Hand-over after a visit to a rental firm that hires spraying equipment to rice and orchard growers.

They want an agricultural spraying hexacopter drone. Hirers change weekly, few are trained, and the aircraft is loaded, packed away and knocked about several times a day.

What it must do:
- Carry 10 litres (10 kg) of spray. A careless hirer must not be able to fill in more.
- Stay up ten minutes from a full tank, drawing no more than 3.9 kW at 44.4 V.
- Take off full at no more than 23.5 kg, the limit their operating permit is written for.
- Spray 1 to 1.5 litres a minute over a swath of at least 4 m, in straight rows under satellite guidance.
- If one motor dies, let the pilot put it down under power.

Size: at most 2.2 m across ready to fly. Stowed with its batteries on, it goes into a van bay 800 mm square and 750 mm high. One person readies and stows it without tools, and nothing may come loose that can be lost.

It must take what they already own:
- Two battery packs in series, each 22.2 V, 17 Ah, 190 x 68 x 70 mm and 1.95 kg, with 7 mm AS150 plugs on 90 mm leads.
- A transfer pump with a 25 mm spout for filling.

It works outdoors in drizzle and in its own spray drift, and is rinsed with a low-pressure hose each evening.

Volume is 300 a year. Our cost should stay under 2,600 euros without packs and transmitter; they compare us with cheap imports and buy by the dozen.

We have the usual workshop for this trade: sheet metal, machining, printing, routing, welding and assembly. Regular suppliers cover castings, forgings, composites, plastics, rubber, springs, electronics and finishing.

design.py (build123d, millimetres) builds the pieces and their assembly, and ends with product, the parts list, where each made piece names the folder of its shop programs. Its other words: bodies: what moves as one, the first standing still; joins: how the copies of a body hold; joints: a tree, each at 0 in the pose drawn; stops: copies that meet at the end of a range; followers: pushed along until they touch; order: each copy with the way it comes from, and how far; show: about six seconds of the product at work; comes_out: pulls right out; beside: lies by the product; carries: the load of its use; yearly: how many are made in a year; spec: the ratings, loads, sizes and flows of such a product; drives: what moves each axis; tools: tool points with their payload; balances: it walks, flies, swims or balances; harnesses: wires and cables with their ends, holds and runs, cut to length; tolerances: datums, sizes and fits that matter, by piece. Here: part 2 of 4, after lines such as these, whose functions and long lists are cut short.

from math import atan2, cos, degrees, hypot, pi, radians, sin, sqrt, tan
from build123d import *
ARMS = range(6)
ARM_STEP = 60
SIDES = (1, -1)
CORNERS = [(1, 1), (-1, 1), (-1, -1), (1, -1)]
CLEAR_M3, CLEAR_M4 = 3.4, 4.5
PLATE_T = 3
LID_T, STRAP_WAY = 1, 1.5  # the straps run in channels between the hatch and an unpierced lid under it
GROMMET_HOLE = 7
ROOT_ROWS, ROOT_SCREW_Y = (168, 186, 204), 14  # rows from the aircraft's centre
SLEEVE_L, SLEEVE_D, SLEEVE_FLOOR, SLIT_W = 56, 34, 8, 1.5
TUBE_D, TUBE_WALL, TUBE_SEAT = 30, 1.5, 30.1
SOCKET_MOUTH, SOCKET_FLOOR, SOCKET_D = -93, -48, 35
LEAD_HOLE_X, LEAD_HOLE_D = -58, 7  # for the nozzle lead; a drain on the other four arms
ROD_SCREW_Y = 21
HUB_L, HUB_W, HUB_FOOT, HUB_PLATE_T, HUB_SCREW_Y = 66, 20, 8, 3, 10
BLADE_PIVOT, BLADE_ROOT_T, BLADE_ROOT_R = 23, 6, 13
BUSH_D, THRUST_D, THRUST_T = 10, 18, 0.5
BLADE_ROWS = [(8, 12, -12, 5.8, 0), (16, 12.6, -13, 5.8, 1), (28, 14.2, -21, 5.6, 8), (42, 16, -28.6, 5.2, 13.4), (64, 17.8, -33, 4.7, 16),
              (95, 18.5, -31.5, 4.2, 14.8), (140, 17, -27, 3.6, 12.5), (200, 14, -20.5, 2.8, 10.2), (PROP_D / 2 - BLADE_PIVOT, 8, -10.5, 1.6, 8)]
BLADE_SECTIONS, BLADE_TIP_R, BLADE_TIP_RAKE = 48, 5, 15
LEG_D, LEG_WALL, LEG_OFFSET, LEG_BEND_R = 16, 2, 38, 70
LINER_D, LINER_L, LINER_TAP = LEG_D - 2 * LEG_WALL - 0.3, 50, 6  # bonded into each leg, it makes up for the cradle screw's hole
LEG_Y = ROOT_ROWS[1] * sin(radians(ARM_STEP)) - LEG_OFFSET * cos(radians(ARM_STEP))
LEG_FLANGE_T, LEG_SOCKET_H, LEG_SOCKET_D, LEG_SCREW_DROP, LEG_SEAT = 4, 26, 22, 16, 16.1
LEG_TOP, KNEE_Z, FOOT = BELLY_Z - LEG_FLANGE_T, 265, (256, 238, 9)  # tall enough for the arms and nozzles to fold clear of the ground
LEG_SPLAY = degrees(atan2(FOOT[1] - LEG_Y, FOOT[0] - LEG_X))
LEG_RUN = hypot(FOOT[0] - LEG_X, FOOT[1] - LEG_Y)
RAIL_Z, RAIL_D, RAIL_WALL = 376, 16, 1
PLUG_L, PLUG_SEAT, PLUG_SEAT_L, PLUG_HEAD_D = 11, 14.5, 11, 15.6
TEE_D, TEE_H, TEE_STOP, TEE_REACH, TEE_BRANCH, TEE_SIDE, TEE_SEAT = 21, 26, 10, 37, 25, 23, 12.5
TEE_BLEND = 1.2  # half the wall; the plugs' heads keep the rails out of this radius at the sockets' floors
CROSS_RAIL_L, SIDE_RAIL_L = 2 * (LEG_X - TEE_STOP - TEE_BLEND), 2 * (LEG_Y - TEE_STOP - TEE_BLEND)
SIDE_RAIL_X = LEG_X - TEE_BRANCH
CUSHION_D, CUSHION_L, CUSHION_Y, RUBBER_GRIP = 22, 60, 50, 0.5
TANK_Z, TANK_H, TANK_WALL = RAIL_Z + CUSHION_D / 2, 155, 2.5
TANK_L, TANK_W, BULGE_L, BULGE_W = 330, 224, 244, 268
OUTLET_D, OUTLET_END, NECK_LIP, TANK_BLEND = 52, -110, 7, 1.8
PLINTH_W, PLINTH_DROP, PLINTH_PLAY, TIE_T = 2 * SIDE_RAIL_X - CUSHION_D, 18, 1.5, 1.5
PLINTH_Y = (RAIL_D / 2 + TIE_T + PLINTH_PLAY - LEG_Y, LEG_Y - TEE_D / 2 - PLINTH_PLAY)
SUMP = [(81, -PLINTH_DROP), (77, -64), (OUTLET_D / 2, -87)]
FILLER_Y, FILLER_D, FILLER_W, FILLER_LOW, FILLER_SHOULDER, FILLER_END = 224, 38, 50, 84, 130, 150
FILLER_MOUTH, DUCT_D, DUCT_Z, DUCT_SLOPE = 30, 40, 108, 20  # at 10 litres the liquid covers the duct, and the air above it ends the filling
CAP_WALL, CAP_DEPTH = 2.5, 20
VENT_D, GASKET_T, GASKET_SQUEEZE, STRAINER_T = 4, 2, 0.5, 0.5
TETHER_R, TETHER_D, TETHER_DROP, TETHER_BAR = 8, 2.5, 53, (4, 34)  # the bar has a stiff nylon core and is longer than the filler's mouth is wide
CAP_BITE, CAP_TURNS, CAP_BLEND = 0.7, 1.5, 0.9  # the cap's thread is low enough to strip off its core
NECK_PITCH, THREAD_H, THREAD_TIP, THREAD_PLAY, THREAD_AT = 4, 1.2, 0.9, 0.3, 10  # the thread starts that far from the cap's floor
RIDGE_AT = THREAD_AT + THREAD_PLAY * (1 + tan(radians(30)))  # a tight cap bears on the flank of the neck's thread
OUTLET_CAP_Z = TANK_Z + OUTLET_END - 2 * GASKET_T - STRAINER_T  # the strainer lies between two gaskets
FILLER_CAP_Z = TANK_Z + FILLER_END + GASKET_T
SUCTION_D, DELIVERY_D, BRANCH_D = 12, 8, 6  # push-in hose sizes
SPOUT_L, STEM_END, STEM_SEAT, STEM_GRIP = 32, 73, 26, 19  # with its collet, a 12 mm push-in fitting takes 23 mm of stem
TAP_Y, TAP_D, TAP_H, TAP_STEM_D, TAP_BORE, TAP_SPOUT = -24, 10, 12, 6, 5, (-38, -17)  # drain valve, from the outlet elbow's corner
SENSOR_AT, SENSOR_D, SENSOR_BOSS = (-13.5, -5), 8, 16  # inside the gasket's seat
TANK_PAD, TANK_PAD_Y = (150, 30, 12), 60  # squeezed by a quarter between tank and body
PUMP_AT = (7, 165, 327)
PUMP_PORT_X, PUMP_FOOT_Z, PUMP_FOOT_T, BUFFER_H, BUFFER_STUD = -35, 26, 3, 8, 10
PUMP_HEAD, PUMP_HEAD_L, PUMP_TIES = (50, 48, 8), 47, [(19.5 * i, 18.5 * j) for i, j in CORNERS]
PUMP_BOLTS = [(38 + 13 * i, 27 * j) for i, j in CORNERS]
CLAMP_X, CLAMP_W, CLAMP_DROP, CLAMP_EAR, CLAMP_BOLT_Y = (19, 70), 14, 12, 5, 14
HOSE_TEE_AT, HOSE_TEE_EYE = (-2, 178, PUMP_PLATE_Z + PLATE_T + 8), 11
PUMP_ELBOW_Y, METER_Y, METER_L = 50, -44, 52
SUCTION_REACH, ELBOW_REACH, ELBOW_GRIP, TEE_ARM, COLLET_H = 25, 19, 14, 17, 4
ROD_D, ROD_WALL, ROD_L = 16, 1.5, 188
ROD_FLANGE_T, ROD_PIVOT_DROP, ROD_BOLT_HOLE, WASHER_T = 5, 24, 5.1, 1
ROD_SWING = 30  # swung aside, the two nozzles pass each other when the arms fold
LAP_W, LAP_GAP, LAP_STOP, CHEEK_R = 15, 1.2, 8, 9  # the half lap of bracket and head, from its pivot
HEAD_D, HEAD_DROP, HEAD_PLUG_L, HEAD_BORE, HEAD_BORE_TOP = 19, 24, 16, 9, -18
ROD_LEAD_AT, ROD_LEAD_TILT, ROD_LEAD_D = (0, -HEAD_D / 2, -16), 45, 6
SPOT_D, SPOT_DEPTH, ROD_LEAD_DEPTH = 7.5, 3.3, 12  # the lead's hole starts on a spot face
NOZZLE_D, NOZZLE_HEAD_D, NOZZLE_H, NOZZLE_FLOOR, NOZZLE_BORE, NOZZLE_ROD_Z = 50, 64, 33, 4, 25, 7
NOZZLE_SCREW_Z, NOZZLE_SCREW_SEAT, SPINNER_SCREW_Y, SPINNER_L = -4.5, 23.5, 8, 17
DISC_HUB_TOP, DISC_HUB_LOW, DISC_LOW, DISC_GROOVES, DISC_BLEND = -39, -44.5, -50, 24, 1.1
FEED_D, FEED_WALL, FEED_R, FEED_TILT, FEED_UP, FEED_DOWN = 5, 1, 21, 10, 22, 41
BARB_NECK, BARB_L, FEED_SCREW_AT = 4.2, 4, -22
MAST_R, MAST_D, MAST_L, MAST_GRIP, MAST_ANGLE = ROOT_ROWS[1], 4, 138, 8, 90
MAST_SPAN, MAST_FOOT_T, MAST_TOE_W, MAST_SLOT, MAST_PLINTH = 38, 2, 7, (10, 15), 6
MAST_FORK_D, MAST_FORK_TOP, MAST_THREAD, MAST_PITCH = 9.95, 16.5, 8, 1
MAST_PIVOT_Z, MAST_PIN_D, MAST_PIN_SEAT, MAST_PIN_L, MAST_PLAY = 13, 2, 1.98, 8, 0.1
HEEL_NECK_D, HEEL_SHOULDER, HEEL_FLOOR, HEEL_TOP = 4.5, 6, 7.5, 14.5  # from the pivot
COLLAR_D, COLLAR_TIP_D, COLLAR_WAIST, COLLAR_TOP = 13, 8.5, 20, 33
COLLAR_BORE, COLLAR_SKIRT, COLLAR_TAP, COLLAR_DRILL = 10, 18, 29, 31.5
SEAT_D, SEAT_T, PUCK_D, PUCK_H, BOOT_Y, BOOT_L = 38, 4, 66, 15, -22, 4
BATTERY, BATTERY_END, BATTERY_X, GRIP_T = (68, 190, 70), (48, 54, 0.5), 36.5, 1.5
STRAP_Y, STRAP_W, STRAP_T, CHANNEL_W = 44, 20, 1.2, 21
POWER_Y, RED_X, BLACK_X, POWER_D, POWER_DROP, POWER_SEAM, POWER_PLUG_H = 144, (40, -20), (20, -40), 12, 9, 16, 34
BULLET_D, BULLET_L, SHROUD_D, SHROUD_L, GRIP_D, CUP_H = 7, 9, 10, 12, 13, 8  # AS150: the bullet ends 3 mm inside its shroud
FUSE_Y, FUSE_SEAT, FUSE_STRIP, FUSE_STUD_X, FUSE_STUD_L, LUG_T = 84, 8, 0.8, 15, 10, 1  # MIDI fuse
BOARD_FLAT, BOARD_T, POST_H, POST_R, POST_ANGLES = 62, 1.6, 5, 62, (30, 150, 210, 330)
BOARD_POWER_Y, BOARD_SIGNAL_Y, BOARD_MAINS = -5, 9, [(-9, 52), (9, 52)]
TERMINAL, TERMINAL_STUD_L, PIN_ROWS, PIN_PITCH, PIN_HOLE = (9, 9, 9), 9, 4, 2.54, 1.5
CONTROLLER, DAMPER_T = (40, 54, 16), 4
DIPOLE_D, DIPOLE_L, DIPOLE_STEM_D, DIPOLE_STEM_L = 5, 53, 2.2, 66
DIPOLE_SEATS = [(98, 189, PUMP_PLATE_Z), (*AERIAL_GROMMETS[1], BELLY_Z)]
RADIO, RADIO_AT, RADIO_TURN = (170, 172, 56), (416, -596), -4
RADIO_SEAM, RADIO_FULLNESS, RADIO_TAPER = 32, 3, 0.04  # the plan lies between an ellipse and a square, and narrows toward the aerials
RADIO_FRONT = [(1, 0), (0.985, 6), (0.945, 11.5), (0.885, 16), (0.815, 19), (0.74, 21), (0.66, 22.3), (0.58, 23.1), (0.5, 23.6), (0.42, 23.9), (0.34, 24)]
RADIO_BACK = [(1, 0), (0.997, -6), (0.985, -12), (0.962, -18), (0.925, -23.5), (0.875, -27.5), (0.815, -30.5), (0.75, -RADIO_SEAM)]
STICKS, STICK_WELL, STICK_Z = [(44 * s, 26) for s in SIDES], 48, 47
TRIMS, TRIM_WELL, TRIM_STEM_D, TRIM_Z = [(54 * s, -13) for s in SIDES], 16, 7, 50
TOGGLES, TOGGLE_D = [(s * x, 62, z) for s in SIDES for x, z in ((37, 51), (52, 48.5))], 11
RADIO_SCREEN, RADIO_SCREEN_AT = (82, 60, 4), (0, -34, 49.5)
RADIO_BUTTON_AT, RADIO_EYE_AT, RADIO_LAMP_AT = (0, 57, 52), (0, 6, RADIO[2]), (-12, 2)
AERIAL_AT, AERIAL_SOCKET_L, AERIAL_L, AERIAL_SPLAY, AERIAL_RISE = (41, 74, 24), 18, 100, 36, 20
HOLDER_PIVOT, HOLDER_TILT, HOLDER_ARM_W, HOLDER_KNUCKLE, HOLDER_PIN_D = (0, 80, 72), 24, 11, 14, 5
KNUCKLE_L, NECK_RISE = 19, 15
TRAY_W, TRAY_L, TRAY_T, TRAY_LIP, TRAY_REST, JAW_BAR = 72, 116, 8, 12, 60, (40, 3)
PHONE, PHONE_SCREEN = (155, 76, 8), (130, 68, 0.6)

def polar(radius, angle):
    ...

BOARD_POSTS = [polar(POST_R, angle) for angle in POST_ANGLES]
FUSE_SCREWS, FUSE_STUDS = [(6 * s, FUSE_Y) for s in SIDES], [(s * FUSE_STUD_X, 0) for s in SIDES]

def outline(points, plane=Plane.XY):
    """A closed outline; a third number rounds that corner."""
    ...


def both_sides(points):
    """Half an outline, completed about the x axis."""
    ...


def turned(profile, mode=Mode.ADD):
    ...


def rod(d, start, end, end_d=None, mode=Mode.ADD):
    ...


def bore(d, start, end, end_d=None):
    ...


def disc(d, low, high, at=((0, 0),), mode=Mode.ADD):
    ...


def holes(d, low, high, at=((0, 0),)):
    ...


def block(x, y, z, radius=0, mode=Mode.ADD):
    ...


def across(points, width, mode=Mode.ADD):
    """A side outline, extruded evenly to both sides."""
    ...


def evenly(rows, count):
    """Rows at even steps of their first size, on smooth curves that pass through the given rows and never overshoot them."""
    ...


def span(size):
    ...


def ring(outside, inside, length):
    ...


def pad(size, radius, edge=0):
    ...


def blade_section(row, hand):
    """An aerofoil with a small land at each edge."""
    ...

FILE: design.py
def blade(hand):
    tip, lead, trail = BLADE_ROWS[-1][:3]
    flare = tip * tan(radians(BLADE_TIP_RAKE))
    plan = [(0, lead + flare), (tip, lead - 1.5, BLADE_TIP_R), (tip, trail + 1.5, BLADE_TIP_R), (0, trail - flare)]
    with BuildPart() as part:
        add(Solid.make_loft([blade_section(row, hand) for row in evenly(BLADE_ROWS, BLADE_SECTIONS)]))
        extrude(outline([(x, hand * y, *r) for x, y, *r in plan]), HUB_W, both=True, mode=Mode.INTERSECT)  # rounds the tip's corners
        extrude(outline(both_sides([(-BLADE_ROOT_R, BLADE_ROOT_R, BLADE_ROOT_R - 0.5), (15, BLADE_ROOT_R, 2)])), BLADE_ROOT_T / 2, both=True, taper=2)
        holes(BUSH_D, *span(BLADE_ROOT_T))
    return part.part


def make_ccw_blade():
    return blade(1)


def make_cw_blade():
    return blade(-1)


# Legs and cradle

def leg_holes(hand):
    """Depth under the leg's top and bearing, from the plane of its bend, of the socket hole and the cradle hole."""
    return [(LEG_SCREW_DROP - LEG_FLANGE_T, hand * (ARM_STEP - 90 - LEG_SPLAY)), (LEG_TOP - RAIL_Z, -hand * LEG_SPLAY)]


def leg(hand):
    with BuildPart() as part:
        with BuildLine(Plane.XZ) as path:
            FilletPolyline((0, 0), (0, KNEE_Z - LEG_TOP), (LEG_RUN, FOOT[2] - LEG_TOP), radius=LEG_BEND_R)
        with BuildSketch():
            Circle(LEG_D / 2)
            Circle(LEG_D / 2 - LEG_WALL, mode=Mode.SUBTRACT)
        sweep(path=path.line)
        for drop, angle in leg_holes(hand):
            bore(4.2, (*polar(LEG_D, angle), -drop), (*polar(-LEG_D, angle), -drop))
    return part.part


def make_right_hand_leg():
    return leg(1)


def make_left_hand_leg():
    return leg(-1)


def liner_blank():
    r, (low, high) = LINER_D / 2, span(LINER_L)
    with BuildPart() as part:
        turned([(0, low), (r - 0.5, low), (r, low + 0.5), (r, high - 0.5), (r - 0.5, high), (0, high)])
    return part.part


def make_leg_liner():
    top = LINER_L / 2
    with BuildPart() as part:  # a rod in the tapped end lowers it into the leg and turns it to the cross hole
        add(liner_blank())
        holes(4, top - LINER_TAP, top)
        holes(3.3, top - LINER_TAP - 2, top)
        bore(CLEAR_M4, (-LEG_D, 0, 0), (LEG_D, 0, 0))
    return part.part


def make_foot_cap():
    with BuildPart() as part:
        Sphere(FOOT[2])
        disc(2 * FOOT[2] + 1.5, -12, -3)
        disc(2 * FOOT[2], -3, 0)
        holes(LEG_D - RUBBER_GRIP, -12, 0)
    return part.part


def make_leg_socket():
    half, r = (ROOT_ROWS[2] - ROOT_ROWS[0]) / 2, LEG_SOCKET_D / 2
    far, near = -LEG_OFFSET - ROOT_SCREW_Y - 5, -LEG_OFFSET + ROOT_SCREW_Y + 5
    with BuildPart() as part:  # the flange shares the hinge root's screws
        extrude(outline([(-half - 5, far, 5), (half + 5, far, 5), (half + 5, near, 8), polar(r, 30), polar(r, 150), (-half - 5, near, 8)]), -LEG_FLANGE_T)
        with BuildSketch(), Locations((0, -2)):
            SlotCenterToCenter(4, LEG_SOCKET_D, rotation=90)
        extrude(amount=-LEG_SOCKET_H)
        holes(LEG_SEAT, -LEG_SOCKET_H, -LEG_FLANGE_T)
        bore(LEG_SEAT + 1, (0, 0, -LEG_SOCKET_H), (0, 0, 0.5 - LEG_SOCKET_H), LEG_SEAT)
        holes(CLEAR_M3, -LEG_FLANGE_T, 0, [(i * half, j * ROOT_SCREW_Y - LEG_OFFSET) for i, j in CORNERS])
        holes(22, -LEG_FLANGE_T, 0, [(0, -LEG_OFFSET - 1)])
        bore(CLEAR_M4, (0, 0, -LEG_SCREW_DROP), (0, 2 * r, -LEG_SCREW_DROP))
        bore(4, (0, 0, -LEG_SCREW_DROP), (0, -2 * r, -LEG_SCREW_DROP))
    return part.part


def tee_outside():
    r = TEE_D / 2 + 1.5
    with BuildPart() as part:
        turned([(0, -TEE_H / 2), (r - 0.3, -TEE_H / 2), (r, 0), (r - 0.3, TEE_H / 2), (0, TEE_H / 2)])
        for d, start, end in ((TEE_D, (0, 0, 0), (-TEE_REACH, 0, 0)), (TEE_D - 1, (-TEE_BRANCH, 0, 0), (-TEE_BRANCH, -TEE_SIDE, 0)),
                              (9, (-TEE_BRANCH, 0, 0), (-TEE_BRANCH, TEE_SEAT, 0))):
            rod(d, start, end)
            fillet(part.edges(Select.NEW), TEE_BLEND)
        rod(9, (0, 0, 0), (TEE_SEAT, 0, 0))
    return part.part


def tee_sockets():
    """The rooms of the two rail sockets, and of the two halves of the leg's eye."""
    def room(floor, way, depth, draft, *blend):
        with BuildPart() as part:
            turned([(0, 0), (LEG_SEAT / 2, 0, *blend), ((LEG_SEAT + draft) / 2, depth), (0, depth)])
        return aim(floor, way) * part.part

    return [room((-TEE_STOP, 0, 0), (-1, 0, 0), TEE_REACH - TEE_STOP, 0.5, TEE_BLEND),
            room((-TEE_BRANCH, -TEE_STOP, 0), (0, -1, 0), TEE_SIDE - TEE_STOP, 0.25, TEE_BLEND), *[room((0, 0, 0), (0, 0, s), TEE_H / 2, 0.25) for s in SIDES]]


def make_cradle_tee():
    with BuildPart() as part:
        add(tee_outside())
        add(tee_sockets(), mode=Mode.SUBTRACT)
        bore(CLEAR_M4, (TEE_SEAT, 0, 0), (-TEE_STOP, 0, 0))
        bore(CLEAR_M4, (-TEE_BRANCH, TEE_SEAT, 0), (-TEE_BRANCH, -TEE_STOP, 0))
    return part.part


def rail(length):
    with BuildPart() as part:
        add(ring(RAIL_D, RAIL_D - 2 * RAIL_WALL, length))
        holes(PLUG_SEAT, 0, PLUG_SEAT_L)
        holes(PLUG_SEAT, length - PLUG_SEAT_L, length)
    return part.part


def make_cross_rail():
    with BuildPart() as part:
        add(rail(CROSS_RAIL_L))
        for s in SIDES:
            bore(CLEAR_M4, (0, -RAIL_D, CROSS_RAIL_L / 2 + s * SIDE_RAIL_X), (0, RAIL_D, CROSS_RAIL_L / 2 + s * SIDE_RAIL_X))
    return part.part


def make_side_rail():
    return rail(SIDE_RAIL_L)


def make_rail_plug():
    r, head = PLUG_SEAT / 2 + 0.03, PLUG_HEAD_D / 2
    with BuildPart() as part:  # knurled, and pressed into the rail's reamed end up to its head
        turned([(2, 0), (head - 0.8, 0), (head, -0.8), (head, -TEE_BLEND), (r, -TEE_BLEND), (r, 1 - PLUG_L), (r - 0.5, -PLUG_L), (2, -PLUG_L)])
    return part.part


# Tank

def thread_ridge(root, crest, tip, turns, draft=0):
    """The ridge of a closure's right-hand 60 degree thread, between two radii."""
    foot = tip / 2 + abs(crest - root) * tan(radians(30))
    section = Face(Wire.make_polygon([(root, 0, -foot), (crest, 0, -tip / 2), (crest + draft, 0, tip / 2), (root, 0, foot)]))
    return Solid.sweep(section, Edge.make_helix(NECK_PITCH, turns * NECK_PITCH, crest), is_frenet=True)


def thread_turns(d, start, turns):
    """Single turns of a neck's thread."""
    turn = thread_ridge(d / 2 - THREAD_H - 0.2, d / 2, THREAD_TIP, 1)
    return [Pos(0, 0, start + n * NECK_PITCH) * turn for n in turns]


def tank_form(wall=0):
    """The tank's closed skin, or the room at that depth under it."""
    def rim(radius, z):
        return [e for e in part.edges().filter_by(GeomType.CIRCLE) if abs(e.radius - radius) + abs(e.arc_center.Z - z) < 0.01]

    (r0, z0), (r1, z1), (r2, z2) = SUMP
    low, high, neck = wall, TANK_H - wall, r2 - THREAD_H - wall
    with BuildPart() as ends:
        across([(wall - TANK_W / 2, low, 12 - wall), (TANK_W / 2 - wall, low, 12 - wall), (TANK_W / 2 - wall, high, 22 - wall),
                (wall - TANK_W / 2, high, 22 - wall)], TANK_L - 2 * wall)
        fillet(ends.edges().group_by(Axis.Y)[0] + ends.edges().group_by(Axis.Y)[-1], 10 - wall)
    with BuildPart() as bulge:
        block(span(BULGE_W - 2 * wall), span(BULGE_L - 2 * wall), (low + 14, high - 24))
        fillet(bulge.edges(), 14 - wall)
    with BuildPart() as plinth:
        block(span(PLINTH_W - 2 * wall), (PLINTH_Y[0] + wall, PLINTH_Y[1] - wall), (wall - PLINTH_DROP, PLINTH_DROP))
        fillet(plinth.edges(), 6 - wall)
    with BuildPart() as filler:
        disc(FILLER_W - 2 * wall, FILLER_LOW + wall, FILLER_SHOULDER - wall, [(0, FILLER_Y)])
        fillet(filler.edges().group_by(Axis.Z)[0], 20 - wall)
        fillet(filler.edges().group_by(Axis.Z)[-1], 4.5 - wall)
        run, fall = polar(2 * DUCT_D, DUCT_SLOPE)
        rod(DUCT_D - 2 * wall, (0, FILLER_Y, DUCT_Z), (0, FILLER_Y - run, DUCT_Z - fall))
    with BuildPart() as part:
        add(ends.part)
        for boss in (bulge, plinth, filler):
            add(boss.part)
            fillet(part.edges(Select.NEW), TANK_BLEND + wall)
        turned([(0, z0 + wall), (r0 - wall * 0.8, z0 + wall), (r1 - wall * 0.9, z1 + wall * 0.65, 14 - wall), (neck, z2 + wall * 0.65, TANK_BLEND + wall),
                (neck, OUTLET_END + wall, 3.5 - wall), (0, OUTLET_END + wall)])
        fillet(rim(r0 - wall * 0.8, z0 + wall), TANK_BLEND + wall)
        disc(FILLER_D - 2 * (THREAD_H + wall), FILLER_SHOULDER - 10, FILLER_END - wall, [(0, FILLER_Y)])
        fillet(rim(FILLER_D / 2 - THREAD_H - wall, FILLER_SHOULDER - wall), TANK_BLEND + wall)
        if not wall:
            add(thread_turns(OUTLET_D, OUTLET_CAP_Z - TANK_Z + RIDGE_AT, range(2)))
            with Locations((0, FILLER_Y)):
                add(thread_turns(FILLER_D, FILLER_CAP_Z - TANK_Z - RIDGE_AT, range(-2, 0)))
    return part.part


def make_tank():
    with BuildPart() as part:
        add(tank_form())
        add(tank_form(TANK_WALL), mode=Mode.SUBTRACT)
        holes(OUTLET_D - 2 * NECK_LIP, OUTLET_END, OUTLET_END + 2 * TANK_WALL)
        holes(FILLER_MOUTH, FILLER_END - 2 * TANK_WALL, FILLER_END, [(0, FILLER_Y)])
    return part.part


def cap_outside(thread):
    """A ribbed screw cap, mouth up, with its sealing face at z = 0."""
    r = thread / 2 + CAP_WALL
    with BuildPart() as part:
        turned([(0, -CAP_WALL), (r - 0.4, -CAP_WALL, 2), (r, CAP_DEPTH), (0, CAP_DEPTH)])
        for n in range(16):
            rod(2, (*polar(r - 0.4, 22.5 * n), 0), (*polar(r - 0.4, 22.5 * n), CAP_DEPTH), 2.8)
    return part.part


def cap_thread(thread):
    """Cuts a cap's drafted bore and adds its thread, half a turn at a time."""
    r = thread / 2
    turned([(0, 0), (r, 0, CAP_BLEND), (r + THREAD_PLAY, CAP_DEPTH), (0, CAP_DEPTH)], Mode.SUBTRACT)
    tip = NECK_PITCH - THREAD_TIP - 2 * (RIDGE_AT - THREAD_AT + CAP_BITE * tan(radians(30)))
    half_turn = thread_ridge(r + 0.5, r - CAP_BITE, tip, 0.5, draft=0.25)
    for n in range(round(2 * CAP_TURNS)):
        add(Pos(0, 0, THREAD_AT + (n + 1) * NECK_PITCH / 2) * Rot(0, 0, 180 * n) * half_turn)


def make_filler_cap():
    with BuildPart() as part:
        add(cap_outside(FILLER_D))
        cap_thread(FILLER_D)
        holes(VENT_D, -CAP_WALL, 0, [(0, 0), (TETHER_R, 0)])
    return part.part


def make_cap_tether():
    """A coiled cord, from its head in the cap's second hole to the bar that stays in the filler."""
    r, (d, length) = VENT_D / 2, TETHER_BAR
    coil = [(TETHER_R * (cos(radians(60 * n)) - 1), TETHER_R * sin(radians(60 * n)), 12 + 3 * n) for n in range(11)]
    path = Edge.make_spline([Vector(*at) for at in ((0, 0, 0), *coil, (-TETHER_R, 0, TETHER_DROP))], tangents=[Vector(0, 0, 1), Vector(0, 0, 1)])
    with BuildPart() as part:
        turned([(0, -CAP_WALL - 0.8), (r + 1.2, -CAP_WALL - 0.8), (r + 1.2, -CAP_WALL), (r + 0.15, -CAP_WALL), (r + 0.15, 0), (r + 0.7, 0), (r, 1.5), (0, 1.5)])
        add(Solid.sweep(Face(Wire([Edge.make_circle(TETHER_D / 2)])), path))
        rod(d, (-TETHER_R, -length / 2, TETHER_DROP), (-TETHER_R, length / 2, TETHER_DROP))
    return part.part


def make_vent_valve():
    r = VENT_D / 2
    with BuildPart() as part:  # lets air in and no liquid out
        turned([(0.8, -CAP_WALL - 0.8), (r + 1.2, -CAP_WALL - 0.8), (r + 1.2, -CAP_WALL), (r + 0.15, -CAP_WALL), (r + 0.15, 0), (r + 0.7, 0), (r, 1.5), (0.8, 7), (0.3, 7)])
    return part.part


def outlet_outside():
    with BuildPart() as part:
        add(cap_outside(OUTLET_D))
        rod(SUCTION_D + 4, (0, 0, -CAP_WALL), (0, 0, -SPOUT_L), SUCTION_D + 2.8)
        rod(SUCTION_D + 1.1, (0, 0, -SPOUT_L), (0, 0, -STEM_END), SUCTION_D + 0.3)
        rod(SENSOR_D + 6, (*SENSOR_AT, -CAP_WALL), (*SENSOR_AT, -SENSOR_BOSS), SENSOR_D + 5.4)
        with BuildSketch(Plane.XY.offset(-CAP_WALL)):  # a web fills the crack between spout and boss
            SlotCenterPoint(Vector(SENSOR_AT) / 2, SENSOR_AT, 8)
        extrude(amount=CAP_WALL - SENSOR_BOSS, taper=1)
    return part.part


def outlet_ways():
    with BuildPart() as part:
        rod(SUCTION_D - 1, (0, 0, 0), (0, 0, -STEM_END), SUCTION_D - 4)
        rod(SENSOR_D - 1.4, (*SENSOR_AT, 0), (*SENSOR_AT, -SENSOR_BOSS), SENSOR_D - 2)
    return part.part


def make_outlet_cap():
    r = SUCTION_D / 2
    with BuildPart() as part:
        add(outlet_outside())
        cap_thread(OUTLET_D)
        add(outlet_ways(), mode=Mode.SUBTRACT)
        holes(SENSOR_D, -SENSOR_BOSS, 0, [SENSOR_AT])
        turned([(r, STEM_SEAT - STEM_END), (r + 1, STEM_SEAT - STEM_END), (r + 1, -STEM_END), (r, -STEM_END)], Mode.SUBTRACT)  # for a 12 mm push-in fitting
    return part.part


def make_filler_gasket():
    return ring(FILLER_D - 0.2, FILLER_D - 2 * NECK_LIP, GASKET_T + GASKET_SQUEEZE)


def make_outlet_gasket():
    return ring(OUTLET_D - 0.2, OUTLET_D - 2 * NECK_LIP, GASKET_T + GASKET_SQUEEZE)


def make_strainer():
    with BuildPart() as part:  # the mesh is drawn as coarse holes
        disc(OUTLET_D - 2 * (CAP_BITE + THREAD_PLAY), 0, STRAINER_T)
        holes(4, 0, STRAINER_T, [(0, 0), *[polar(5.4 * n, 60 * k / n) for n in (1, 2, 3) for k in range(6 * n)]])
    return part.part


def make_level_sensor():
    with BuildPart() as part:
        turned([(0, 0), (SENSOR_D / 2, 0), (SENSOR_D / 2, -SENSOR_BOSS), (4.8, -SENSOR_BOSS), (4.8, -38), (3.5, -40), (3.5, -44), (0, -44)])
        for z in (-SENSOR_BOSS, -SENSOR_BOSS - 14):
            with BuildSketch(Plane.XY.offset(z)):
                RegularPolygon(5, 6, major_radius=False)
            extrude(amount=-6)
    return part.part


# Pump and fittings

def make_pump_clamp():
    r = TEE_D / 2
    with BuildPart() as part:
        extrude(outline([(-r, -CLAMP_DROP, 2), (CLAMP_BOLT_Y + 5, -CLAMP_DROP, 1), (CLAMP_BOLT_Y + 5, CLAMP_EAR, 1), (r - 2.3, CLAMP_EAR, 3.1), (r - 6, r, 5), (-r, r, 9)],
                        Plane.YZ), CLAMP_W / 2, both=True)
        bore(RAIL_D + 0.05, (-CLAMP_W, 0, 0), (CLAMP_W, 0, 0))
        block(span(CLAMP_W), (0, 2 * r), span(SLIT_W), mode=Mode.SUBTRACT)
        holes(CLEAR_M4, -CLAMP_DROP, r, [(0, CLAMP_BOLT_Y)])
    return part.part


def make_pump_plate():
    x, y, _ = PUMP_AT
    u, v = DIPOLE_SEATS[0][0] - x, DIPOLE_SEATS[0][1] - y
    with BuildPart() as part:
        extrude(outline([(-20, -33, 6), (74, -33, 6), (74, v - 9, 6), (u + 9, v - 9, 6), (u + 9, 33, 6), (-20, 33, 6)]), PLATE_T)
        holes(GROMMET_HOLE, 0, PLATE_T, [(u, v)])
        holes(CLEAR_M3, 0, PLATE_T, [*PUMP_BOLTS, (HOSE_TEE_AT[0] - x, HOSE_TEE_AT[1] + HOSE_TEE_EYE - y)])
        holes(CLEAR_M4, 0, PLATE_T, [(at - x, LEG_Y + CLAMP_BOLT_Y - y) for at in CLAMP_X])
    return part.part


def make_pump_buffer():
    with BuildPart() as part:
        turned([(0, -BUFFER_STUD), (1.5, -BUFFER_STUD), (1.5, 0), (5, 0), (5, BUFFER_H), (1.5, BUFFER_H), (1.5, BUFFER_H - 4), (0, BUFFER_H - 4)])
    return part.part


def make_pump_motor():
    with BuildPart() as part:
        revolve(outline([(0, 0), (0, 22), (75, 22, 7), (75, 0)]), Axis.X)
        with BuildSketch(Plane.YZ):
            RectangleRounded(*PUMP_HEAD)
        extrude(amount=6)
        for y, z in PUMP_TIES:
            rod(5.5, (6, y, z), (8.5, y, z))
        block((18, 58), span(66), (PUMP_FOOT_Z - PUMP_FOOT_T, PUMP_FOOT_Z), 5)
        block((20, 56), span(24), (15, PUMP_FOOT_Z - 1))
        holes(CLEAR_M3, PUMP_FOOT_Z - PUMP_FOOT_T, PUMP_FOOT_Z, PUMP_BOLTS)
        bore(6.05, (0, 0, 0), (68, 0, 0))
        bore(27, (12, 0, 0), (58, 0, 0))
    return part.part


def make_pump_rotor():
    with BuildPart() as part:
        rod(6, (-10, 0, 0), (67.9, 0, 0))
        rod(26, (12.1, 0, 0), (57, 0, 0))
        rod(16, (-10, 0, 1.5), (-3, 0, 1.5))
    return part.part


def make_pump_head():
    with BuildPart() as part:
        with BuildSketch(Plane.YZ):
            RectangleRounded(*PUMP_HEAD)
        extrude(amount=-PUMP_HEAD_L)
        with BuildSketch(Plane.YZ.offset(-20)):  # the diaphragm's seam
            RectangleRounded(*PUMP_HEAD)
            RectangleRounded(PUMP_HEAD[0] - 1, PUMP_HEAD[1] - 1, PUMP_HEAD[2] - 0.5, mode=Mode.SUBTRACT)
        extrude(amount=-0.8, mode=Mode.SUBTRACT)
        for y, z in PUMP_TIES:
            rod(5.5, (-PUMP_HEAD_L, y, z), (-PUMP_HEAD_L - 2, y, z), 4.5)
        rod(19, (PUMP_PORT_X, -31, 0), (PUMP_PORT_X, 31, 0))
        bore(30, (0, 0, 0), (-16, 0, 0))
        bore(10, (PUMP_PORT_X, -31, 0), (PUMP_PORT_X, 31, 0))
    return part.part


def make_pump_switch():
    with BuildPart() as part:
        with BuildSketch(Plane.YZ.offset(-PUMP_HEAD_L)):
            RectangleRounded(28, 24, 4)
            with GridLocations(9, 24, 2, 2):
                Rectangle(1.5, 3, mode=Mode.SUBTRACT)
        extrude(amount=-16)
        for s in SIDES:
            rod(5, (-PUMP_HEAD_L - 16, 9.5 * s, 7.5 * s), (-PUMP_HEAD_L - 18, 9.5 * s, 7.5 * s), 4)
    return part.part


def make_flow_meter():
    with BuildPart() as part:  # on the pump's inlet
        rod(10, (0, 0, 0), (0, -METER_Y - 23, 0))
        rod(16, (0, 0, 0), (0, -METER_Y - 31, 0))
        disc(SUCTION_D + 7, -METER_L, 9)
        rod(30, (-11, 0, -24), (11, 0, -24))
        holes(7, -METER_L, 4)
        holes(SUCTION_D + 2, -METER_L, COLLET_H - METER_L)
        bore(6, (0, 0, 0), (0, -METER_Y, 0))
    return part.part


def elbow(hose, reach, grip, stem=0):
    """A push-in elbow with one leg up and one along y, which may end in a 10 mm stem."""
    with BuildPart() as part:
        turned([(0, -hose / 2 - 4), (hose / 2 + 4, -hose / 2 - 4, hose / 2 + 2), (hose / 2 + 4, reach), (0, reach)])
        rod(hose + 7, (0, 0, 0), (0, reach, 0))
        if stem:
            rod(10, (0, reach, 0), (0, reach + stem, 0))
        holes(hose - 2, -hose / 2 + 1, reach)
        holes(hose, reach - grip, reach)
        holes(hose + 2, reach - COLLET_H, reach)
        bore(0.625 * hose, (0, 0, 0), (0, reach + stem, 0))
        if not stem:
            bore(hose + 2, (0, reach - COLLET_H, 0), (0, reach, 0))
    return part.part


def make_outlet_elbow():
    """The suction elbow, with a drain valve and its spout on a third leg."""
    at, half, (y, low) = [(0, TAP_Y)], TAP_H / 2 + 0.05, TAP_SPOUT
    with BuildPart() as part:
        add(elbow(SUCTION_D, SUCTION_REACH, STEM_GRIP))
        rod(15, (0, -6, 0), (0, y - 7, 0))
        disc(17, -9, 9, at)
        rod(9, (0, y, 0), (0, y, low))
        holes(TAP_D + 0.05, -half, half, at)
        holes(TAP_STEM_D + 0.05, 0, 9, at)
        bore(TAP_BORE, (0, 0, 0), (0, y, 0))
        bore(TAP_BORE, (0, y, 0), (0, y, low))
    return part.part


def make_drain_tap():
    with BuildPart() as part:  # drawn shut, with its hole and lever across the drain
        disc(TAP_D, *span(TAP_H))
        disc(TAP_STEM_D, 0, 13)
        block((-5, 20), span(8), (9.5, 13.5), 2)
        bore(TAP_BORE, (-TAP_D, 0, 0), (TAP_D, 0, 0))
    return part.part


def make_hose_tee():
    with BuildPart() as part:
        rod(BRANCH_D + 7, (-TEE_ARM, 0, 0), (TEE_ARM, 0, 0))
        disc(DELIVERY_D + 7, -8, TEE_ARM)
        block(span(9), (0, HOSE_TEE_EYE + 4.5), (-8, -5), 3)
        holes(CLEAR_M3, -8, -5, [(0, HOSE_TEE_EYE)])
        holes(6, -2.5, TEE_ARM)
        holes(DELIVERY_D + 2, TEE_ARM - COLLET_H, TEE_ARM)
        bore(4, (-TEE_ARM, 0, 0), (TEE_ARM, 0, 0))
        for s in SIDES:
            bore(BRANCH_D + 2, (s * (TEE_ARM - COLLET_H), 0, 0), (s * TEE_ARM, 0, 0))
    return part.part


def release_ring(hose):
    r = hose / 2
    with BuildPart() as part:
        turned([(r, -COLLET_H), (r + 1, -COLLET_H), (r + 1, 0), (r + 2, 0), (r + 2, 2), (r + 4, 2), (r + 4, COLLET_H, 0.8), (r, COLLET_H)])
    return part.part


# Drop rod and nozzle

def make_rod_bracket():
    cheek = (-LAP_W / 2, -LAP_GAP / 2)
    with BuildPart() as part:
        with BuildSketch():
            SlotOverall(2 * ROD_SCREW_Y + 12, HEAD_D, rotation=90)
        extrude(amount=-ROD_FLANGE_T)
        block(span(LAP_W), span(2 * CHEEK_R), (LAP_STOP - ROD_PIVOT_DROP, 0))
        block(cheek, span(2 * CHEEK_R), (-ROD_PIVOT_DROP, 0))
        rod(2 * CHEEK_R, *[(x, 0, -ROD_PIVOT_DROP) for x in cheek])
        bore(ROD_BOLT_HOLE, *[(x, 0, -ROD_PIVOT_DROP) for x in cheek])
        holes(CLEAR_M3, -ROD_FLANGE_T, 0, [(0, s * ROD_SCREW_Y) for s in SIDES])
    return part.part


def head_blank():
    r, plug, low = HEAD_D / 2, ROD_D / 2 - ROD_WALL - 0.1, -HEAD_DROP - HEAD_PLUG_L
    with BuildPart() as part:
        turned([(0, LAP_STOP), (r, LAP_STOP), (r, -HEAD_DROP), (plug, -HEAD_DROP), (plug, low + 0.5), (plug - 0.5, low), (HEAD_BORE / 2, low),
                (HEAD_BORE / 2, HEAD_BORE_TOP), (0, HEAD_BORE_TOP)])
    return part.part


def on_lead_hole(depth):
    return Vector(ROD_LEAD_AT) + Vector(0, *polar(depth, ROD_LEAD_TILT - 90))


def make_rod_head():
    """The tongue's two top flats stop against the bracket, one at each end of the swing."""
    ridge, shoulder = LAP_STOP * tan(radians(ROD_SWING / 2)), -CHEEK_R - 1
    run, fall = polar(HEAD_D, ROD_SWING)
    with BuildPart() as part:
        add(head_blank())
        extrude(outline([(-HEAD_D, LAP_STOP), (ridge, LAP_STOP, LAP_STOP), (ridge + run, LAP_STOP - fall), (ridge + run, -3 * HEAD_D), (-HEAD_D, -3 * HEAD_D)],
                        Plane.YZ), HEAD_D, both=True, mode=Mode.INTERSECT)
        for x in ((-HEAD_D, LAP_GAP / 2), (LAP_W / 2, HEAD_D)):
            block(x, span(2 * HEAD_D), (shoulder, HEAD_D), mode=Mode.SUBTRACT)
        bore(ROD_BOLT_HOLE, (0, 0, 0), (HEAD_D, 0, 0))
        bore(SPOT_D, on_lead_hole(-SPOT_D), on_lead_hole(SPOT_DEPTH))
        bore(ROD_LEAD_D, on_lead_hole(0), on_lead_hole(ROD_LEAD_DEPTH))
    return part.part


def make_drop_rod():
    return ring(ROD_D, ROD_D - 2 * ROD_WALL, ROD_L)


def on_feed(distance, outward=0):
    """A point on the feed tube's axis, from where it crosses the nozzle's joint, or that far beside it."""
    across_axis, along_axis = sin(radians(FEED_TILT)), cos(radians(FEED_TILT))
    return -FEED_R - distance * across_axis - outward * along_axis, 0, distance * along_axis - outward * across_axis


def make_nozzle_cap():
    r, spigot, seat = NOZZLE_D / 2 + 1, NOZZLE_BORE / 2 - 0.05, LEG_SEAT / 2
    with BuildPart() as part:
        turned([(6.5, -9), (spigot - 0.5, -9), (spigot, -8.5), (spigot, 0), (r, 0), (r, 3), (10, 14), (10, 24), (seat + 0.4, 24), (seat, 23.6),
                (seat, NOZZLE_ROD_Z), (6.5, NOZZLE_ROD_Z)])
        bore(3, (0, -r, NOZZLE_SCREW_Z), (0, r, NOZZLE_SCREW_Z))
        bore(FEED_D + 0.3, on_feed(-2), on_feed(FEED_UP))
    return part.part


def make_nozzle_body():
    r, head, floor = NOZZLE_D / 2, NOZZLE_HEAD_D / 2, NOZZLE_FLOOR - NOZZLE_H
    with BuildPart() as part:
        turned([(NOZZLE_BORE / 2, 0), (r, 0), (r, -16), (head, -24), (head, -27), (head - 4, -NOZZLE_H), (3.5, -NOZZLE_H), (3.5, floor), (NOZZLE_BORE / 2, floor)])
        holes(CLEAR_M3, -NOZZLE_H, floor, [(0, s * SPINNER_SCREW_Y) for s in SIDES])
        bore(CLEAR_M3, (0, -head, NOZZLE_SCREW_Z), (0, head, NOZZLE_SCREW_Z))
        for s in SIDES:
            bore(6, (0, s * NOZZLE_SCREW_SEAT, NOZZLE_SCREW_Z), (0, s * head, NOZZLE_SCREW_Z))
        bore(FEED_D + 0.1, on_feed(2), on_feed(-FEED_DOWN))
        bore(3, on_feed(FEED_SCREW_AT), on_feed(FEED_SCREW_AT, head))
    return part.part

def make_feed_tube():
    r, neck, top = FEED_D / 2, BARB_NECK / 2, FEED_UP + FEED_DOWN
    with BuildPart() as part:  # the hose is pushed over the barb, but is drawn only up to it
        turned([(r - FEED_WALL, 0), (r, 0), (r, top - 2 * BARB_L), (neck, top - 2 * BARB_L), (neck, top - BARB_L), (r, top - BARB_L), (neck - 0.1, top),
                (r - FEED_WALL, top)])
    return part.part


def disc_outside():
    with BuildPart() as part:
        turned([(0, -NOZZLE_H - 2), (27, -NOZZLE_H - 2), (26.9, -NOZZLE_H - 3), (15, DISC_LOW, 3), (7, DISC_LOW, 2), (6.5, DISC_HUB_LOW, DISC_BLEND),
                (0, DISC_HUB_LOW)])
    return part.part


def disc_room():
    """The cup of the disc, with its grooves and the flatted hole for the shaft."""
    rim, floor = -NOZZLE_H - 2, DISC_LOW + 2
    with BuildPart() as groove:
        across([(15, floor + 0.3), (25.3, rim), (23, rim), (15, floor + 3)], 1.2)
    with BuildPart() as part:
        turned([(0, rim), (24.6, rim), (14, floor, DISC_BLEND), (9, floor, DISC_BLEND), (8.4, DISC_HUB_LOW + 2, 2.5), (4.3, DISC_HUB_LOW + 2, DISC_BLEND),
                (4.1, DISC_HUB_TOP), (0, DISC_HUB_TOP)])
        with PolarLocations(0, DISC_GROOVES, 180 / DISC_GROOVES):
            add(groove.part)
        with BuildSketch(Plane.XY.offset(DISC_HUB_LOW)):
            Circle(2.05)
            with Locations((2.55, 0)):
                Rectangle(2, 5, mode=Mode.SUBTRACT)
        extrude(amount=DISC_HUB_TOP - DISC_HUB_LOW)
    return part.part


def make_spray_disc():
    with BuildPart() as part:
        add(disc_outside())
        add(disc_room(), mode=Mode.SUBTRACT)
    return part.part


def make_nozzle_motor():
    with BuildPart() as part:
        disc(NOZZLE_BORE - 0.4, 0, SPINNER_L)
        holes(5.05, 0, SPINNER_L - 2)
        holes(11, 5, SPINNER_L - 4)
        holes(3, 0, 5, [(0, s * SPINNER_SCREW_Y) for s in SIDES])
    return part.part


def make_nozzle_rotor():
    floor = NOZZLE_FLOOR - NOZZLE_H
    with BuildPart() as part:
        disc(5, DISC_HUB_TOP, floor + SPINNER_L - 2.1)
        disc(10, floor + 5.1, floor + SPINNER_L - 4.5)
        disc(4, DISC_LOW, DISC_HUB_TOP)
        block((1.5, 3), span(5), (DISC_LOW, DISC_HUB_TOP), mode=Mode.SUBTRACT)
    return part.part


# Antenna masts

def mast_base_blank():
    r, plinth = MAST_FORK_D / 2, COLLAR_D / 2
    with BuildPart() as part:
        turned([(0, 0), (MAST_SPAN / 2 + 0.3, 0), (MAST_SPAN / 2 + 0.3, MAST_FOOT_T), (plinth, MAST_FOOT_T), (plinth, MAST_PLINTH), (r, MAST_PLINTH, 0.3),
                (r, MAST_FORK_TOP - 0.7), (r - 0.7, MAST_FORK_TOP), (0, MAST_FORK_TOP)])
    return part.part


def make_mast_base():
    """The fork's slot is open to the rear only: its end stops the mast upright, and its floor when it is folded."""
    slot = HEEL_NECK_D + MAST_PLAY
    with BuildPart() as part:
        add(mast_base_blank())
        with BuildSketch() as foot:
            for angle in (0, 90):
                SlotOverall(MAST_SPAN, MAST_TOE_W, rotation=angle)
            fillet([v for v in foot.vertices() if hypot(v.X, v.Y) < MAST_TOE_W], 6)
            with PolarLocations(sum(MAST_SLOT) / 2, 4):
                SlotCenterToCenter(MAST_SLOT[1] - MAST_SLOT[0], CLEAR_M3, mode=Mode.SUBTRACT)
        extrude(amount=MAST_FORK_TOP, mode=Mode.INTERSECT)
        with BuildSketch(Plane.XY.offset(MAST_PIVOT_Z - slot / 2)):
            SlotCenterPoint((0, MAST_THREAD / 2), (0, 0), slot)
        extrude(amount=MAST_THREAD, mode=Mode.SUBTRACT)
        bore(MAST_PIN_D + MAST_PLAY, (-MAST_THREAD, 0, MAST_PIVOT_Z), (MAST_THREAD, 0, MAST_PIVOT_Z))
    return part.part


def heel_blank():
    r, neck, seat = MAST_THREAD / 2, HEEL_NECK_D / 2, (MAST_D + MAST_PLAY) / 2
    with BuildPart() as part:
        turned([(0, -neck + 0.2), (neck, -neck + 0.2, neck - 0.4), (neck, HEEL_SHOULDER, 0.4), (r - 0.6, HEEL_SHOULDER), (r, HEEL_SHOULDER + 0.6),
                (r, HEEL_TOP - 0.6), (r - 0.6, HEEL_TOP), (seat + 0.3, HEEL_TOP), (seat, HEEL_TOP - 0.3), (seat, HEEL_FLOOR), (0, HEEL_FLOOR)])
    return part.part


def make_mast_heel():
    with BuildPart() as part:
        add(heel_blank())
        bore(MAST_PIN_SEAT, (-HEEL_NECK_D, 0, 0), (HEEL_NECK_D, 0, 0))  # the pin is pressed in here, and turns in the fork
    return part.part


def make_mast_collar():
    r, skirt, thread, core, throat = (d / 2 for d in (COLLAR_D, COLLAR_BORE, MAST_THREAD, MAST_THREAD - MAST_PITCH, MAST_D + 2 * MAST_PLAY))
    with BuildPart() as part:  # knurled below its waist; the thread is greased
        turned([(skirt + 0.3, MAST_PLINTH), (r - 0.3, MAST_PLINTH), (r, MAST_PLINTH + 0.3), (r, COLLAR_WAIST), (COLLAR_TIP_D / 2, COLLAR_TOP, 0.6),
                (throat, COLLAR_TOP), (throat, COLLAR_DRILL), (core, COLLAR_DRILL), (core, COLLAR_TAP), (thread, COLLAR_TAP), (thread, COLLAR_SKIRT),
                (skirt, COLLAR_SKIRT), (skirt, MAST_PLINTH + 0.3)])
    return part.part


def make_mast_pin():
    with BuildPart() as part:
        disc(MAST_PIN_D, 0, MAST_PIN_L)
        chamfer(part.edges().filter_by(GeomType.CIRCLE), 0.2)
    return part.part


def make_mast_rod():
    with BuildPart() as part:
        disc(MAST_D, 0, MAST_L)
    return part.part


def make_antenna_seat():
    r = (MAST_D + MAST_PLAY) / 2
    with BuildPart() as part:
        turned([(0, SEAT_T), (SEAT_D / 2, SEAT_T), (SEAT_D / 2, SEAT_T - 2), (7, -1, 3), (3.5, -MAST_GRIP), (r, -MAST_GRIP), (r, 0), (0, 0)])
    return part.part


def make_gnss_antenna():
    r = PUCK_D / 2
    with BuildPart() as part:
        turned([(0, 0), (r - 6, 0, 3), (r, 5, 2), (r, 6.7), (r - 0.4, 7), (r, 7.3), (r, 9, 2), (r - 7, PUCK_H - 1, 8), (r - 18, PUCK_H), (0, PUCK_H)])
        rod(6, (0, BOOT_Y, 0), (0, BOOT_Y, -BOOT_L), 4.5)
    return part.part


# Supply and electronics

def make_battery():
    w, length, h = BATTERY
    with BuildPart() as part:
        block(span(w), span(length), (0, h))
        fillet(part.edges(), 6)
        for s in SIDES:  # the wrap leaves a window at each end
            with BuildSketch(Plane.XZ.offset(s * length / 2)), Locations((0, h / 2)):
                RectangleRounded(*BATTERY_END[:2], 12)
            extrude(amount=1, both=True, mode=Mode.SUBTRACT)
    return part.part


def make_battery_strap():
    w, low, high = BATTERY[0] / 2, STRAP_WAY - GRIP_T - PLATE_T, BATTERY[2]
    with BuildPart() as part:
        for t, mode in ((STRAP_T, Mode.ADD), (0, Mode.SUBTRACT)):
            across([(-w - t, low - t, 0.2 + t), (w + t, low - t, 0.2 + t), (w + t, high + t, 6 + t), (-w - t, high + t, 6 + t)], STRAP_W, mode)
    return part.part


def make_grip_pad():
    return pad((BATTERY[0] - 16, BATTERY[1] - 40, GRIP_T), 5)


def make_tank_pad():
    return pad(TANK_PAD, 5)


def make_damping_pad():
    return pad((CONTROLLER[0] - 6, CONTROLLER[1] - 8, DAMPER_T), 4)


def male_contact(way):
    """A bullet sunk in a shroud, which opens that way at the seam of plug and socket."""
    floor = POWER_SEAM - way * SHROUD_L
    bore(SHROUD_D + 0.2, (0, 0, floor), (0, 0, POWER_SEAM))
    rod(BULLET_D, (0, 0, floor), (0, 0, floor + way * BULLET_L))


def female_contact(way):
    """An insulated sleeve, which enters the other half's shroud."""
    tip = POWER_SEAM + way * (SHROUD_L - 0.3)
    rod(SHROUD_D, (0, 0, POWER_SEAM), (0, 0, tip))
    bore(BULLET_D, (0, 0, tip), (0, 0, tip - way * (BULLET_L + 0.5)))


def power_socket(contact):
    r = POWER_D / 2
    with BuildPart() as part:
        turned([(0, -POWER_DROP - CUP_H), (CUP_H / 2, -POWER_DROP - CUP_H), (CUP_H / 2, -POWER_DROP), (r - 0.5, -POWER_DROP), (r, 0.5 - POWER_DROP), (r, 0),
                (r + 1.3, 0), (GRIP_D / 2, 5), (GRIP_D / 2, POWER_SEAM - 0.3), (GRIP_D / 2 - 0.3, POWER_SEAM), (0, POWER_SEAM)])
        with Locations(*[(0, s * GRIP_D / 2, z) for s in SIDES for z in (7, 9.5, 12)]):
            Box(GRIP_D, 1.2, 1, mode=Mode.SUBTRACT)
        contact(1)
    return part.part


def power_plug(contact):
    r = GRIP_D / 2
    ribs = [(r - deep, POWER_SEAM + 2 * n + rise) for n in range(1, 6) for deep, rise in ((0, 0), (0.5, 0.5), (0, 1))]
    with BuildPart() as part:
        turned([(0, POWER_SEAM), (r, POWER_SEAM), *ribs, (r, 28.5), (5.5, 29), (4.5, POWER_PLUG_H), (0, POWER_PLUG_H)])
        contact(-1)
    return part.part


def make_power_terminal():
    with BuildPart() as part:  # its sixteen pins are left out
        add(pad(TERMINAL, 0.5))
        disc(5, TERMINAL[2], TERMINAL[2] + TERMINAL_STUD_L)
    return part.part


def make_fuse_holder():
    with BuildPart() as part:
        block(span(46), span(16), (0, FUSE_SEAT), 3)
        block(span(18), span(16), (FUSE_SEAT - 2, FUSE_SEAT), mode=Mode.SUBTRACT)
        disc(5, FUSE_SEAT, FUSE_SEAT + FUSE_STUD_L, FUSE_STUDS)
        holes(3, 0, FUSE_SEAT, [(x, 0) for x, y in FUSE_SCREWS])
    return part.part


def make_main_fuse():
    with BuildPart() as part:
        block(span(41), span(12), (0, FUSE_STRIP), 2)
        block(span(16), span(12), (-1.8, 6.2))
        holes(5.3, 0, FUSE_STRIP, FUSE_STUDS)
    return part.part


def make_balance_plug():
    with BuildPart() as part:  # JST XH, 7 pins
        block(span(20), span(14), (0, 5.7))
        with Locations((0, 0, 5.7)), GridLocations(5, 0, 4, 1):
            Box(1, 14, 1.6)
        block(span(22), (-7, -2), (0, 6.5))
    return part.part


def make_distribution_board():
    with BuildPart() as part:
        with BuildSketch():
            RegularPolygon(BOARD_FLAT, len(ARMS), major_radius=False, rotation=ARM_STEP / 2)
        extrude(amount=BOARD_T)
        holes(3.2, 0, BOARD_T, BOARD_POSTS)
        with Locations(*BOARD_MAINS), GridLocations(PIN_PITCH, PIN_PITCH, PIN_ROWS, PIN_ROWS):
            holes(PIN_HOLE, 0, BOARD_T)
    return part.part


def make_board_post():
    with BuildPart() as part:
        with BuildSketch():
            RegularPolygon(2.75, 6, major_radius=False)
        extrude(amount=POST_H)
        holes(3, 0, POST_H)
    return part.part


def make_status_lamp():
    with BuildPart() as part:
        add(pad((23, 23, 8), 3, 1))
        turned([(0, 8), (4, 8), (3, 9.5, 1.5), (0, 9.5)])
    return part.part


def plate_grommet(inside):
    r = GROMMET_HOLE / 2
    with BuildPart() as part:
        turned([(inside / 2, -1), (r + 1.5, -1), (r + 1.5, 0), (r, 0), (r, PLATE_T), (r + 1.5, PLATE_T), (r + 1.5, PLATE_T + 1), (inside / 2, PLATE_T + 1)])
    return part.part


def make_grommet():
    return plate_grommet(GROMMET_HOLE - 1.6)


def make_aerial_grommet():
    return plate_grommet(DIPOLE_STEM_D - RUBBER_GRIP)


def make_lead_bush():
    r, wall = LEAD_HOLE_D / 2, (SOCKET_D - TUBE_D) / 2 + TUBE_WALL
    with BuildPart() as part:
        turned([(2, -1), (r + 1, -1), (r + 1, 0), (r + 0.1, 0), (r + 0.1, wall + 0.7), (r + 0.6, wall + 0.7), (r - 0.3, wall + 2), (2.6, wall + 2), (2, wall)])
    return part.part


def make_rod_bush():
    r, rim = (ROD_LEAD_D + RUBBER_GRIP) / 2, SPOT_D / 2 - 0.1
    with BuildPart() as part:  # keeps the nozzle lead off the edge of the rod head's hole
        turned([(2.3, 0), (2.9, 0.8), (rim, 0.8), (rim, 0), (r, 0), (r, -2.5), (r - 0.4, -3), (2.3, -3)])
    return part.part


def make_dipole():
    r, stem = DIPOLE_D / 2, DIPOLE_STEM_D / 2
    sleeve = [(stem, 0), (r, -2), (r, -27), (r - 0.8, -28), (r - 0.8, -30), (r, -31), (r, -DIPOLE_L, 1), (0, -DIPOLE_L)]
    with BuildPart() as part:
        turned([(0, 0), (stem - 0.4, 0), (stem, -1), *[(x, z - DIPOLE_STEM_L, *radius) for x, z, *radius in sleeve]])
    return part.part


def make_tie_mount():
    with BuildPart() as part:
        block(span(19), span(19), (0, 1.5), 2)
        block(span(9), span(6), (1.5, 6))
        block(span(5), span(6), (1.5, 4), mode=Mode.SUBTRACT)
    return part.part


# Transmitter: it lies on its back, with the phone holder toward +y

def radio_plan(share, z):
    points = []
    for n in range(32):
        u, v = polar(1, 360 * n / 32)
        reach = share / (abs(u)**RADIO_FULLNESS + abs(v)**RADIO_FULLNESS)**(1 / RADIO_FULLNESS)
        points.append(Vector(reach * u * RADIO[0] / 2 * (1 - RADIO_TAPER * v), reach * v * RADIO[1] / 2, RADIO_SEAM + z))
    return Wire([Edge.make_spline(points, periodic=True)])


def radio_shell(rows):
    return Solid.make_loft([radio_plan(*row) for row in rows])


def make_transmitter():
    """The crowned front shell, with dished wells for the sticks and trims."""
    top = RADIO[2]
    with BuildPart() as part:
        add(radio_shell(RADIO_FRONT))
        for d, z, places in ((STICK_WELL, STICK_Z, STICKS), (TRIM_WELL, TRIM_Z, TRIMS)):
            for x, y in places:
                bore(d, (x, y, z), (x, y, top + 1), d + 0.8 * (top + 1 - z))
        for x, y, z in (*TOGGLES, RADIO_BUTTON_AT):
            holes(TOGGLE_D, z - 3, top, [(x, y)])
        with Locations(RADIO_SCREEN_AT):
            add(pad((*RADIO_SCREEN[:2], top), 5), mode=Mode.SUBTRACT)
        holes(1.8, top - 2, top, [(0, 20 + 3 * n) for n in range(3)])  # buzzer
        disc(3, top - 1, top + 0.8, [RADIO_LAMP_AT])
    return part.part


def make_transmitter_back():
    x, y, z = AERIAL_AT
    with BuildPart() as part:
        add(radio_shell(RADIO_BACK))
        extrude(Face(radio_plan(1.05, 0), [radio_plan(0.988, 0)]), 1, both=True, mode=Mode.SUBTRACT)  # the seam of the two shells
        for s in SIDES:
            bore(TOGGLE_D, (s * x, y, z), (s * x, y + AERIAL_SOCKET_L, z))
    return part.part


def make_stick_boot():
    r = STICK_WELL / 2
    folds = [p for n in range(3) for p in ((r - 3 - 6.5 * n, 9 + n, 1.5), (r - 6.2 - 6.5 * n, 4 + n, 0.5))]
    with BuildPart() as part:
        turned([(2, 0), (r, 0), (r, 4), *folds, (3, 10), (2, 10)])
    return part.part


def make_stick():
    with BuildPart() as part:
        turned([(0, 0), (2, 0), (2, 14), (4, 15), (4, 21), (3.5, 21.5), (4.3, 22), (4.3, 31, 1), (0, 31)])
    return part.part


def make_trim_button():
    r = TRIM_STEM_D / 2
    with BuildPart() as part:
        turned([(0, 0), (r, 0), (r, 5), (4.5, 5.5), (4.5, 9, 0.8), (0, 8.5)])
    return part.part


def make_toggle():
    r = TOGGLE_D / 2
    with BuildPart() as part:
        turned([(0, -3), (r, -3), (r, 2, 0.5), (3, 2), (3, 5), (1.2, 5), (2, 18, 1), (0, 18)])
        with Locations(*[(s * r, 0, 2) for s in SIDES]):  # the ring nut's slots
            Box(3, 1.2, 2, mode=Mode.SUBTRACT)
    return part.part


def make_power_button():
    r = TOGGLE_D / 2
    with BuildPart() as part:
        turned([(0, -3), (r, -3), (r, 3.5, 0.6), (r - 1.5, 3.5), (r - 1.5, 2.5), (r - 2, 2.5), (r - 2, 3.8, 0.5), (0, 3.8)])
    return part.part


def make_aerial_socket():
    r = TOGGLE_D / 2
    with BuildPart() as part:
        turned([(0, 0), (r, 0), (r, AERIAL_SOCKET_L - 3), (r - 1, AERIAL_SOCKET_L - 2), (r - 1, AERIAL_SOCKET_L), (0, AERIAL_SOCKET_L)])
    return part.part


def make_radio_aerial():
    with BuildPart() as whip:
        turned([(0, 0), (4, 0), (5.8, AERIAL_L, 5), (0, AERIAL_L)])
    with BuildPart() as part:
        disc(9, 0, 7)
        with Locations(Pos(0, 0, 7) * Rot(0, AERIAL_SPLAY, 0)):
            Sphere(5.5)
            add(whip.part)
    return part.part


def on_holder_neck(distance):
    return Vector(HOLDER_PIVOT) - Vector(0, *polar(distance, NECK_RISE))


def make_holder_arm():
    """A flat bar, screwed on in place of the neck strap's eye; its round neck rises to the knuckle."""
    (_, y, z), half = RADIO_EYE_AT, HOLDER_ARM_W / 2
    with BuildPart() as part:
        disc(HOLDER_ARM_W - 1, z, z + 3, [(0, y)])
        block(span(HOLDER_ARM_W), (y - half - 1, y + 44), (z + 3, z + 9), 2)
        disc(7, z + 9, z + 11, [(0, y)])
        rod(5, on_holder_neck(38), on_holder_neck(KNUCKLE_L))
    return part.part


def make_holder_knuckle():
    (_, y, z), half = HOLDER_PIVOT, HOLDER_KNUCKLE / 2
    with BuildPart() as part:
        rod(HOLDER_KNUCKLE, (-half, y, z), (half, y, z))
        rod(HOLDER_KNUCKLE - 1, HOLDER_PIVOT, on_holder_neck(KNUCKLE_L))
        bore(HOLDER_PIN_D + 0.05, (-half, y, z), (half, y, z))
    return part.part


def make_holder_tray():
    """A ledge at its foot takes a tablet, and two lugs a phone."""
    face, gap = TRAY_T / 2, HOLDER_KNUCKLE + 0.1
    with BuildPart() as part:
        block(span(TRAY_W), (-face, TRAY_L), span(TRAY_T), 3)
        block(span(TRAY_W + 4), (-face - 1, face), (-face, face + TRAY_LIP), 2)
        for s in SIDES:
            block(sorted((s * (TRAY_W / 2 - 2), s * (TRAY_W / 2 - 10))), (TRAY_REST - 8, TRAY_REST), (face, face + TRAY_LIP), 1.5)
        block(span(gap), (-gap, gap / 2 + 1), span(4 * TRAY_LIP), mode=Mode.SUBTRACT)
        rod(HOLDER_PIN_D, (-gap, 0, 0), (gap, 0, 0))
        block(span(JAW_BAR[0]), (TRAY_REST, TRAY_L), span(JAW_BAR[1]), mode=Mode.SUBTRACT)
    return part.part


def make_holder_jaw():
    face, edge = TRAY_T / 2, TRAY_REST + PHONE[1]
    with BuildPart() as part:
        block(span(JAW_BAR[0]), (TRAY_REST, edge), span(JAW_BAR[1]))
        extrude(outline([(edge, -face), (edge + 8, -face, 2), (edge + 8, face + TRAY_LIP + 3, 3), (edge - 2, face + TRAY_LIP + 3, 1), (edge, face + PHONE[2])],
                        Plane.YZ), TRAY_W / 2, both=True)
    return part.part


def make_phone():
    with BuildPart() as part:
        add(pad(PHONE, 9, 2))
        with Locations((0, 0, PHONE[2] - PHONE_SCREEN[2])):
            add(pad(PHONE_SCREEN, 1), mode=Mode.SUBTRACT)
        with BuildSketch(Plane.XY.offset(PHONE[2])):  # earpiece and home key
            for s, width in zip(SIDES, (4, 1.5)):
                with Locations((s * (PHONE[0] + PHONE_SCREEN[0]) / 4, 0)):
                    SlotOverall(15, width, rotation=90)
        extrude(amount=-0.4, mode=Mode.SUBTRACT)
    return part.part


# Standard parts

def screw(d, length, head):
    with BuildPart() as part:
        turned([(0, -length), (d / 2 - 0.35, -length), (d / 2, 0.35 - length), (d / 2, 0), *head])
        with BuildSketch(Plane.XY.offset(head[-1][1])):
            RegularPolygon(d * 0.36, 6, major_radius=False)
        extrude(amount=-0.55 * head[-1][1], mode=Mode.SUBTRACT)
    return part.part


def cap_screw(d, length):
    r = {3: 2.75, 4: 3.5, 5: 4.25}[d]
    return screw(d, length, [(r, 0), (r, d - 0.3), (r - 0.3, d), (0, d)])
